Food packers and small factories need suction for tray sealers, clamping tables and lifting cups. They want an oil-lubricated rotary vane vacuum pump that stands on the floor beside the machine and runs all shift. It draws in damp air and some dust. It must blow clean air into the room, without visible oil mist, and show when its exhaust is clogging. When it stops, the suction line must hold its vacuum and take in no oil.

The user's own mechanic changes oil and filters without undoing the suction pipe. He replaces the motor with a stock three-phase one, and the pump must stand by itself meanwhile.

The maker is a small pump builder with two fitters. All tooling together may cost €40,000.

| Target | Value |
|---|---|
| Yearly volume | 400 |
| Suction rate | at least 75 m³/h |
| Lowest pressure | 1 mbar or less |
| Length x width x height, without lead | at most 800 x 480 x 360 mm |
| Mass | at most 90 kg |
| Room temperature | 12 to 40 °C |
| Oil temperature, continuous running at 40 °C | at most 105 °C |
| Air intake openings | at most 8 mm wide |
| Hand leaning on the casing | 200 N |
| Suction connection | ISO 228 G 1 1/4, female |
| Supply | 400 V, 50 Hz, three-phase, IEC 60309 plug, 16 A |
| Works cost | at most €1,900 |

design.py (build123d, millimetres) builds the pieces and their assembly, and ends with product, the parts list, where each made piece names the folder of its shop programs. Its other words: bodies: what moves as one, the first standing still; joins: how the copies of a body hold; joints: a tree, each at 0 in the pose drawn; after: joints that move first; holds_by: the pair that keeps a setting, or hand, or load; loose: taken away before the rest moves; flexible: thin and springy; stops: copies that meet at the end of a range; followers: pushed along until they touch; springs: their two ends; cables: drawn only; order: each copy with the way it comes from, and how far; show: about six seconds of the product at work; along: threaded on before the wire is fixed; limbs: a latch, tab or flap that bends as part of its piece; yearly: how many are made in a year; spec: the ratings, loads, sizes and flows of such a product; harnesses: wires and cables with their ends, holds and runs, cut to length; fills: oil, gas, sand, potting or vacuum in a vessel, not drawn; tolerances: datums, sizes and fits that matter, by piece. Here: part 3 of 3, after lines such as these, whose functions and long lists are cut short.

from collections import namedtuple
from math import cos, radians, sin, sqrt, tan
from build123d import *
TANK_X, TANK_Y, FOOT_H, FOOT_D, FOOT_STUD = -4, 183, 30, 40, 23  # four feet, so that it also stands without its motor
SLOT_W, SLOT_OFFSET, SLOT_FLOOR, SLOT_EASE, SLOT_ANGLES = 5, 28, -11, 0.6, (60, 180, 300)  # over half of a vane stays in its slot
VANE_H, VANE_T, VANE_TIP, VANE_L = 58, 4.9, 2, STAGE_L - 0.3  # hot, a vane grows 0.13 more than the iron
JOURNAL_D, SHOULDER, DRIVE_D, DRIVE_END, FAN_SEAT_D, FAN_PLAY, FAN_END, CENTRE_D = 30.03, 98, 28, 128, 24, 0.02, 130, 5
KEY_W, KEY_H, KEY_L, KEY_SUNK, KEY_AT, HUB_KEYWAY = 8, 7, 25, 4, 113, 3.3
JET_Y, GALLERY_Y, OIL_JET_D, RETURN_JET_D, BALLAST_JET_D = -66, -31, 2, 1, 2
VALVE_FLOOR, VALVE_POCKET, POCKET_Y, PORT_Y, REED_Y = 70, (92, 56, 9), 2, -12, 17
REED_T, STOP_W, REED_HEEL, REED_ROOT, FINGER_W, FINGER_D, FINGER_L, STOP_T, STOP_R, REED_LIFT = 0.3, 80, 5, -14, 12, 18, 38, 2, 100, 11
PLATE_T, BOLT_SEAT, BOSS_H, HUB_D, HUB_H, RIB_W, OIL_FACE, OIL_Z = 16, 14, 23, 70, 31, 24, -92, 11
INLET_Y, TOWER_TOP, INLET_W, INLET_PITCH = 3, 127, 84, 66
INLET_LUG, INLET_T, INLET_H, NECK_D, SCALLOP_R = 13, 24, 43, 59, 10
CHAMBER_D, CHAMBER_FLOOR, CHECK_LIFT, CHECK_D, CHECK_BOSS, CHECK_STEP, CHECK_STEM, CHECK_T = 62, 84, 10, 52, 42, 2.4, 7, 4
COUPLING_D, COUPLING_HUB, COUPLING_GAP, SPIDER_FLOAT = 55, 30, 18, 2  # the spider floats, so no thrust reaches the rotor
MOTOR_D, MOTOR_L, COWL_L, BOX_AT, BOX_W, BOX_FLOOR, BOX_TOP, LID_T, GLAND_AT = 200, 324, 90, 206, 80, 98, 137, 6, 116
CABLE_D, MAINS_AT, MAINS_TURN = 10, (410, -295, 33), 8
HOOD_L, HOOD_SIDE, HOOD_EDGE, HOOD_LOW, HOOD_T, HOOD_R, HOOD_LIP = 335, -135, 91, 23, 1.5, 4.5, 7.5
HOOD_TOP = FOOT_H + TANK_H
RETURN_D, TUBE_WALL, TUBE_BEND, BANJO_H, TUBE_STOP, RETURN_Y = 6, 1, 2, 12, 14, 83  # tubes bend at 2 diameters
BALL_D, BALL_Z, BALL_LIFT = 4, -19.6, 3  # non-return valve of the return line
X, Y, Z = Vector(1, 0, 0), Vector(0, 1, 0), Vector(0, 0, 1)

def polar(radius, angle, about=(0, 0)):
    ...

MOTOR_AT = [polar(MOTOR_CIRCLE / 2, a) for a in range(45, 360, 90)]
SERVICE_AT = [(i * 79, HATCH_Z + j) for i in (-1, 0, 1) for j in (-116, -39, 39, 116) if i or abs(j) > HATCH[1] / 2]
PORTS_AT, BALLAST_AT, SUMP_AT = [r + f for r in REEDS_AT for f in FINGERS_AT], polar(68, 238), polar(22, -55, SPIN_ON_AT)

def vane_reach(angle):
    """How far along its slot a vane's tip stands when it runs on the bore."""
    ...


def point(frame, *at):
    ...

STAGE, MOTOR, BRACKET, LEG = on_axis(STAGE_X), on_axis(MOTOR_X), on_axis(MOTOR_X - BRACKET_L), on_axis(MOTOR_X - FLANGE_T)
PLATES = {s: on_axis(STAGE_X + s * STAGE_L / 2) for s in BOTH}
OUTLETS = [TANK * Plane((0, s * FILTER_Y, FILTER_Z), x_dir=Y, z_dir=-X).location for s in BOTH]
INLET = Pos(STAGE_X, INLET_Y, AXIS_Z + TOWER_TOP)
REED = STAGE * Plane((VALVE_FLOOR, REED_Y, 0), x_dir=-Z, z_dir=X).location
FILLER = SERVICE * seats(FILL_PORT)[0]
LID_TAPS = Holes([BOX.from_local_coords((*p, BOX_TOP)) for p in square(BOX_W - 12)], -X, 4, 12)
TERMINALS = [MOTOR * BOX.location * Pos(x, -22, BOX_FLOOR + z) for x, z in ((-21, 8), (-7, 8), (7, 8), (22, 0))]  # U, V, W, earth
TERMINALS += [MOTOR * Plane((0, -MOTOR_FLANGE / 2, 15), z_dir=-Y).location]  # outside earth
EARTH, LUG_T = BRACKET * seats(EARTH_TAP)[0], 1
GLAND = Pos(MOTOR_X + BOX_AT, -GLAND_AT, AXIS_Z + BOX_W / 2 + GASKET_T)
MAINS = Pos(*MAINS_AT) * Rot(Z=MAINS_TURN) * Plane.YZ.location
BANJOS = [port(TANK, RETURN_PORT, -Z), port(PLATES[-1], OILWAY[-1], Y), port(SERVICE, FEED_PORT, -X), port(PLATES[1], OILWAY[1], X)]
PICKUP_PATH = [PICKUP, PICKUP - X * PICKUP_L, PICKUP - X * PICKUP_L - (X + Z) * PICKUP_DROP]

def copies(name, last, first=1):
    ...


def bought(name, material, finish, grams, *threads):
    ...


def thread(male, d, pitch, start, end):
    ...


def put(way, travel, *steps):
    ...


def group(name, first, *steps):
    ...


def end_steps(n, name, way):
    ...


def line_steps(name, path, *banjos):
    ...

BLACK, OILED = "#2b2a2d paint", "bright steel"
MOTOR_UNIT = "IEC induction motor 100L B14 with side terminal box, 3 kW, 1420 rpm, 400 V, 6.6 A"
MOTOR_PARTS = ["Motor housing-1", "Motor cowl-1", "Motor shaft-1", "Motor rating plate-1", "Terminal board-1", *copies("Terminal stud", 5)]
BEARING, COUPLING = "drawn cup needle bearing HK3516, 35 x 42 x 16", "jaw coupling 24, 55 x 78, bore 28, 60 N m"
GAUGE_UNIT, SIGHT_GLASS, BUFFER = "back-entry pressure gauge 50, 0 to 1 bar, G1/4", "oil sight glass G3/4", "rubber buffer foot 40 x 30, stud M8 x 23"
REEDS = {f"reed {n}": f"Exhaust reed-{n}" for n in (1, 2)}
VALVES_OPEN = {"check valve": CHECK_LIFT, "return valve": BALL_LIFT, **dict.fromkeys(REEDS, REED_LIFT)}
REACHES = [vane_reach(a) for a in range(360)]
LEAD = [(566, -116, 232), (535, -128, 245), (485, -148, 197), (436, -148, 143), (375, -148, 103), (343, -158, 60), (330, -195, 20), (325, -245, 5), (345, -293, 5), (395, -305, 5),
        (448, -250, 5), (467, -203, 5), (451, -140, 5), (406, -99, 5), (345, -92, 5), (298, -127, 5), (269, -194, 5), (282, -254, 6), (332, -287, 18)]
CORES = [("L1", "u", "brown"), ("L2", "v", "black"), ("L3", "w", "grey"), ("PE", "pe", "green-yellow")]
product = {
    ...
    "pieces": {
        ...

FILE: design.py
        "Coupling hub": bought(COUPLING, "steel", "steel", 440, thread(False, 5, 0.8, (0, COUPLING_D / 2, 15), (0, DRIVE_D / 2 + HUB_KEYWAY, 15))),
        "Coupling spider": bought(COUPLING, "polyurethane rubber", "red", 20),
        "Foot stud": bought(BUFFER, "zinc steel", "zinc steel", 29, thread(True, 8, 1.25, 0, -FOOT_STUD)),
        "Foot rubber": bought(BUFFER, "rubber CR", "black rubber", 48),
        "Motor housing": bought(MOTOR_UNIT, "aluminium", BLACK, 21500, *[thread(False, 8, 1.25, (*p, 0), (*p, 16)) for p in MOTOR_AT],
                                *[thread(False, 4, 0.7, p, p + X * 12) for p in LID_TAPS.at], thread(False, 25, 1.5, (-GLAND_AT, BOX_W / 2, BOX_AT), (-GLAND_AT, BOX_W / 2 - 4, BOX_AT))),
        "Motor cowl": bought(MOTOR_UNIT, "mild steel", "#1c1e28 paint", 630),
        "Motor shaft": bought(MOTOR_UNIT, "steel C45", "steel", 1890),
        "Motor rating plate": bought(MOTOR_UNIT, "aluminium", "aluminium", 5),
        "Terminal board": bought(MOTOR_UNIT, "bakelite", "brown plastic", 8),
        "Terminal stud": bought(MOTOR_UNIT, "brass", "brass", 2, thread(True, 4, 0.7, 3, 12)),
        "Terminal box lid": bought("terminal box lid 82 x 82, as supplied with the drive", "aluminium", "#47464b paint", 90),
        "Terminal box gasket": bought("terminal box gasket 80 x 80 x 1, as supplied with the drive", "aramid paper", "black", 2),
        "Gland ring": bought("sealing washer for an M25 gland, 25 x 30 x 1, polyethylene", "LDPE", "#d6d2b8 plastic", 0.2),
        "Cable gland": bought("cable gland M25 x 1.5, cable 9 to 17 mm, nylon", "PA6", "#d6d2b8 plastic", 19, thread(True, 25, 1.5, 0, -6)),
        "Mains plug": bought("mains plug IEC 60309, 16 A, 400 V, 3P + E", "PA6", "#b8222a plastic", 150),
    },
    "bodies": {
        "frame": ["Cylinder-1"],
        "rotor": ["Rotor-1", "Fan-1", "Fan washer-1", "Fan lock washer-1", "Fan bolt-1", "Coupling spider-1", "Motor shaft-1",
                  *[c for name in ("Bearing sleeve", "Bearing needles", "Key", "Coupling hub", "Set screw") for c in copies(name, 2)]],
        **{f"vane {n}": [f"Vane-{n}"] for n in (1, 2, 3)},
        "check valve": ["Check valve plate-1", "Check O-ring-1"],
        "return valve": ["Return valve ball-1"],
        "cap": ["Dust cap-1"],
    },
    "joins": [
        *[[c, "Rotor-1", "press"] for c in copies("Bearing sleeve", 2)],
        *[[c, plate, "press"] for n, plate in ((1, "Fan end plate-1"), (2, "Drive end plate-1")) for c in (f"Bearing cup-{n}", f"Shaft seal-{n}", *copies("Dowel", 2 * n, 2 * n - 1))],
        *[[c, "Cylinder-1", "press"] for c in ("Guide pin-1", *copies("Dowel", 4))],  # as tight as grey iron bears, and set with retaining compound
        *[[c, "Tank-1", "press"] for c in copies("Drive pin", 2)],
        *[[f"Filter O-ring-{n}", c, "press"] for n in (1, 2) for c in (f"Exhaust filter-{n}", "Tank-1")],  # pushed in by hand and squeezed 17%; the spring holds the filter, which pulls out for service
        ["Gauge bezel-1", "Gauge case-1", "crimp"],
        ["Pickup tube-1", "Service cover-1", "press"],
        *[[f"{name}-{n}", line, "crimp"] for n, line in ((1, "Feed line-1"), (2, "Cooled line-1")) for name in ("Feed banjo", "Union")],
        *[[c, "Return line-1", "crimp"] for c in copies("Banjo", 2)],  # a nut drives a cutting ring into the tube, and can be undone
        *[[end, "Hood-1", "weld"] for end in ("Hood front-1", "Hood back-1")],  # TIG butt seams, dressed flush
        ["Fan grille-1", "Hood front-1", "weld"],  # spot welds
        ["Weld nut-1", "Hood back-1", "weld"],  # projection welds
        ["Edge trim-1", "Fan guard-1", "glue"],
    ],
    "joints": [
        {"name": "shaft", "type": "hinge", "on": "frame", "moves": "rotor", "at": STAGE.position, "axis": X},
        *[{"name": f"vane {n}", "type": "slide", "on": "rotor", "moves": f"vane {n}", "at": point(STAGE * Rot(Z=a), VANE_H / 2, -SLOT_OFFSET), "axis": (0, *polar(1, a)),
           "range": [VANE_H + SLOT_FLOOR - vane_reach(a), max(REACHES) + 0.1 - vane_reach(a)], "holds_by": "load"} for n, a in enumerate(SLOT_ANGLES, 1)],
        {"name": "check valve", "type": "slide", "on": "frame", "moves": "check valve", "at": point(INLET, 0, 0, -25), "axis": -Z, "range": [0, CHECK_LIFT],
         "holds_by": "load"},
        {"name": "return valve", "type": "slide", "on": "frame", "moves": "return valve", "at": point(BANJOS[0], 0, 0, 2 + BANJO_H + BALL_Z), "axis": -X, "range": [0, BALL_LIFT], "holds_by": "load"},
        {"name": "cap", "type": "slide", "on": "frame", "moves": "cap", "at": point(INLET, 0, 0, INLET_H), "axis": Z, "range": [0, 70], "loose": True},
    ],
    "followers": [{"joint": f"vane {n}", "between": [f"Vane-{n}", "Cylinder-1"], "toward": 1} for n in (1, 2, 3)],  # no spring: centrifugal force and oil press them on the bore, and at rest the upper ones drop back
    "limbs": [{"name": name, "of": reed, "box": [[-STOP_W, -FINGER_L - 1, -1], [STOP_W, REED_ROOT, 1]],
               "at": point(REED, 0, REED_ROOT, REED_T), "axis": X, "range": [0, REED_LIFT]} for name, reed in REEDS.items()],  # fingers that roll onto the stop's radius, with 0.15% of strain
    "stops": [{"joint": "check valve", "at": 0, "between": ["Check valve plate-1", "Inlet flange-1"]},
              {"joint": "check valve", "at": CHECK_LIFT, "between": ["Check valve plate-1", "Cylinder-1"]},
              *[{"joint": name, "at": REED_LIFT, "between": [name, "Reed stop-1"]} for name in REEDS]],
    "springs": [{"copy": "Check spring-1", "from": ["frame", point(INLET, 0, 0, CHAMBER_FLOOR - TOWER_TOP)], "to": ["check valve", point(INLET, 0, 0, -CHECK_T)]}],
    "harnesses": [{
        "name": "Mains lead", "after": "Cable gland-1",
        "ends": {"plug": {"on": "Mains plug-1", "by": "lead", "at": point(MAINS, 0, 0, 8), "out": -Plane(MAINS).z_dir},  # screw terminals and a cord grip inside
                 "jacket": {"on": "Cable gland-1", "by": "strip", "at": point(GLAND, 0, 0, -12), "along": -Z},
                 **{end: {"on": f"Terminal stud-{n + 1}", "by": "ring M4", "at": point(TERMINALS[n], 0, 0, 3), "out": Z, "row": -Y} for n, (_, end, _) in enumerate(CORES)}},
        "holds": {"gland": {"by": "Cable gland-1", "at": point(GLAND, 0, 0, 13), "along": Z}},
        "runs": [["gland", 1400, *LEAD, "plug"], ["gland", 25, "jacket"], *[["jacket", length, end] for length, (_, end, _) in zip((48, 42, 42, 62), CORES)]],
        "wires": [[net, f"jacket.{n + 1}", f"{end}.1", f"1.5 mm2 {colour} flex", 0 if net == "PE" else 6.6] for n, (net, end, colour) in enumerate(CORES)],
        "cables": [{"kind": "4x1.5 grey flex cable", "d": CABLE_D, "from": "plug", "to": "jacket",
                    "cores": [[net, str(n + 1), str(n + 1), colour, 0 if net == "PE" else 6.6] for n, (net, _, colour) in enumerate(CORES)]}],
    }, {
        "name": "Earth bond", "after": "Nut-5",  # from the motor to a bare seat on the bracket
        "ends": {"motor": {"on": "Terminal stud-5", "by": "ring M4", "at": point(TERMINALS[4], 0, 0, 3), "out": -X, "row": -Z},
                 "body": {"on": "Earth screw-1", "by": "ring M5", "at": EARTH.position, "out": X, "row": -Z}},
        "runs": [["motor", 115, "body"]],
        "wires": [["PE", "motor.1", "body.1", "2.5 mm2 green-yellow silicone", 0]],
    }],
    "order": [
        {"put": ["Cylinder-1"]},
        *end_steps(2, "Drive end plate", X),
        group("rotor", "Rotor-1", *put(-X, 80, "Bearing sleeve-1"), *put(X, 80, "Bearing sleeve-2")),
        *put(-X, 240, "@rotor", copies("Vane", 3)),
        *end_steps(1, "Fan end plate", -X),
        *[s for n, way in ((1, -X), (2, X)) for s in put(way, 60, copies("Dowel", 2 * n, 2 * n - 1), f"Shaft seal-{n}", f"Seal circlip-{n}")],  # pins once the gap is set; seals last, over the sleeves' ramps
        *put(-X, 30, "Ballast ring-1", "Gas ballast valve-1"),
        *put(Y, 40, copies("Exhaust reed", 2), "Reed stop-1", copies("Small lock washer", 4), copies("Reed screw", 4)),
        *put(Z, 70, "Guide pin-1", "Check spring-1", "Check valve plate-1", "Check O-ring-1", "Inlet O-ring-1", "Inlet flange-1", copies("Inlet screw", 4), "Inlet screen-1", "Circlip-1"),
        group("tank", "Tank-1",
              *put(-Y, 40, copies("Stud", 4), "Stage gasket-1"),
              *put(X, 80, "Demister-1", "Baffle-1", copies("Lock washer", 13, 12), copies("Baffle screw", 2), "Service gasket-1"),
              group("service cover", "Service cover-1", *put(-X, 20, "Pickup tube-1")), {"put": ["@service cover"], "path": [X * 2, Z * 15, X * 70]},
              *put(X, 80, copies("Service screw", len(SERVICE_AT)), "Filter nipple-1"),
              *[s for n in (1, 2) for s in (group(f"filter {n}", f"Exhaust filter-{n}", *put(X, 20, f"Filter O-ring-{n}")), *put(-X, 300, f"@filter {n}"))],
              *put(-X, 50, copies("Filter spring", 2), copies("Exhaust gasket", 2), copies("Exhaust cover", 2), copies("Cover lock washer", 8), copies("Cover screw", 8)),
              *put(Y, 30, ["Sight ring-1", "Drain ring-1"], ["Sight glass body-1", "Sight glass pane-1"], "Drain plug-1"),
              *put(Z, 20, "Nameplate-1", copies("Drive pin", 2))),
        *put(Y, 60, "@tank"),
        *[{"put": [f"{name}-{first + n}", f"{name}-{first + n + 2}"], "path": [-Y * off, way * 120]}
          for name, first, off in (("Lock washer", 7, 11.5), ("Nut", 1, 9.5)) for n, way in enumerate((-Z, Z))],
        *line_steps("Return line", [(-X - Z) * 21], 0, 1),
        {"put": ["Fan guard-1"], "path": [-X * 20, -Y * 12, -Z * 17, -X * 90]}, *put(-X, 80, copies("Lock washer", 17, 14), copies("Guard screw", 4)),
        group("cooler", "Oil cooler-1", *put(X, 20, copies("Union ring", 2), copies("Union", 2))),
        *put(-Y, 210, "@cooler"), *put(-X, 80, copies("Small lock washer", 8, 5), copies("Cooler screw", 4)),
        *line_steps("Feed line", [X * 260], 2),
        *put(Z, 15, "Edge trim-1", copies("Key", 2)),
        *put(-X, 80, "Fan-1", "Fan washer-1", "Fan lock washer-1", "Fan bolt-1"),
        *put(X, 50, "Coupling hub-1"), *put(Z, 15, "Set screw-1"),
        *put(X, 120, "Coupling spider-1", "Motor bracket-1"),
        *[{"put": copies(name, first + n + 1, first + n), "path": [X * 30, way * 120]} for name, first in (("Lock washer", 18), ("Bracket screw", 1)) for n, way in ((0, Z), (2, -Z))],
        *put(-Z, 60, "Motor leg-1"), *put(-X, 30, copies("Leg washer", 2), copies("Lock washer", 27, 26), copies("Leg screw", 2)),
        group("motor", MOTOR_PARTS, *put(-X, 50, "Coupling hub-2"), *put(Z, 15, "Set screw-2")),  # the hub is set flush with the shaft's end
        *put(X, 100, "@motor"), *put(-X, 35, copies("Lock washer", 25, 22), copies("Bracket screw", 8, 5)),
        *put(-Z, 30, *[[f"Foot stud-{n}", f"Foot rubber-{n}"] for n in (1, 2, 3, 4)]), *put(Z, 19, "Lock washer-11"), *put(Z, 17, "Nut-5"),
        *put(-Z, 15, "Terminal lock washer-5", "Terminal nut-5", "Small lock washer-9", "Earth screw-1"),
        *line_steps("Cooled line", [X * 16, -Y * 160], 3),
        *put(X, 30, "Oil filter seal-1", "Oil filter-1"),
        *put(Plane(FILLER).z_dir, 40, "Fill ring-1", "Fill plug-1", "Gauge washer-1", ["Gauge stem-1", "Gauge case-1", "Gauge bezel-1", "Gauge window-1", "Gauge dial-1"]),
        group("hood", "Hood front-1", *put(X, 30, "Fan grille-1", "Hood-1", "Hood back-1"), *put(-X, 20, "Weld nut-1")),
        *put(-Y, 270, "@hood", "Stay spacer-1", "Hood washer-2", "Cover lock washer-9"), {"put": ["Stay bolt-1"], "path": [X * 27, -Y * 100]},
        *put(Z, 30, "Hood washer-1", copies("Hood screw", 2), "Dust cap-1", "Mains plug-1", "Gland ring-1", "Cable gland-1"),
        *put(-Y, 40, copies("Terminal lock washer", 4), copies("Terminal nut", 4), "Terminal box gasket-1", "Terminal box lid-1", copies("Lid screw", 4)),
    ],
    "show": [{"move": {"cap": 70}, "seconds": 1}, {"move": {"shaft": 180, **VALVES_OPEN}, "seconds": 0.7},
             {"move": {"shaft": 1260}, "seconds": 3.5, "steady": True}, {"move": {"shaft": 1440, **dict.fromkeys(VALVES_OPEN, 0)}, "seconds": 0.8}],
    "tolerances": {"together": [["Cylinder", "Fan end plate"], ["Cylinder", "Drive end plate"]]},  # dowel holes are reamed through both, bolted up with the rotor's gap set
    "fills": [{"in": "Tank-1", "of": "mineral oil", "litres": 1.9}],
    "spec": {
        "size": [700, None, 310], "grams": 78000, "volts": 400, "watts": 3000, "rpm": 1420, "mbar": 0.5, "bar": 0.6, "range_c": [12, 40],
        "vacuum": ["Inlet flange-1", "Inlet screen-1", "Check valve plate-1", "Check spring-1", "Cylinder-1", "Fan end plate-1", "Drive end plate-1", "Rotor-1", *copies("Vane", 3)],
        "wetted": ["Tank-1", "Service cover-1", "Cylinder-1", "Rotor-1", *copies("Vane", 3), "Pickup tube-1", "Feed line-1", "Oil cooler-1", "Cooled line-1", "Return line-1",
                   "Fan end plate-1", "Drive end plate-1", *REEDS.values(), "Reed stop-1", "Baffle-1", "Stage gasket-1", "Service gasket-1", *copies("Shaft seal", 2), *copies("Exhaust gasket", 2)],
        "meets": ["air", "mineral oil"],
        "mates": [["Inlet flange-1", "G1 1/4", point(INLET, 0, 0, INLET_H), Z], ["Motor bracket-1", "PCD 130", MOTOR.position, X],
                  ["Fill plug-1", "G1/4"], ["Tank-1", "G3/4"], ["Service cover-1", "3/4-16"]],
        "loads": [{"joint": "shaft", "newton_metres": 20}, {"in": "Tank-1", "bar": 0.6},
                  {"on": "Hood-1", "newtons": 200, "way": -Z, "at": (HOOD_L / 2, HOOD_SIDE + HOOD_R, HOOD_TOP)}],
        "flows": [
            {"of": "air", "bar": -1, "in": point(INLET, 0, 0, 5), "out": point(STAGE, -12, 62, 14), "open": {"check valve": CHECK_LIFT}, "shut": {"check valve": 0}},
            {"of": "air", "bar": 0.6, "in": point(STAGE, 64, PORT_Y, PORTS_AT[0]), "out": point(OUTLETS[0], 25, 0, -8), "open": dict.fromkeys(REEDS, REED_LIFT)},
            {"of": "mineral oil", "bar": 0.6, "in": PICKUP_PATH[-1] + (X + Z) * 2, "out": point(PLATES[1], 0, JET_Y, OIL_Z)},
            {"of": "mineral oil", "bar": -1, "in": point(BANJOS[0], 0, 0, -16), "out": point(PLATES[-1], 0, JET_Y, -OIL_Z), "open": {"return valve": BALL_LIFT}, "shut": {"return valve": 0}},
        ],
    },
}
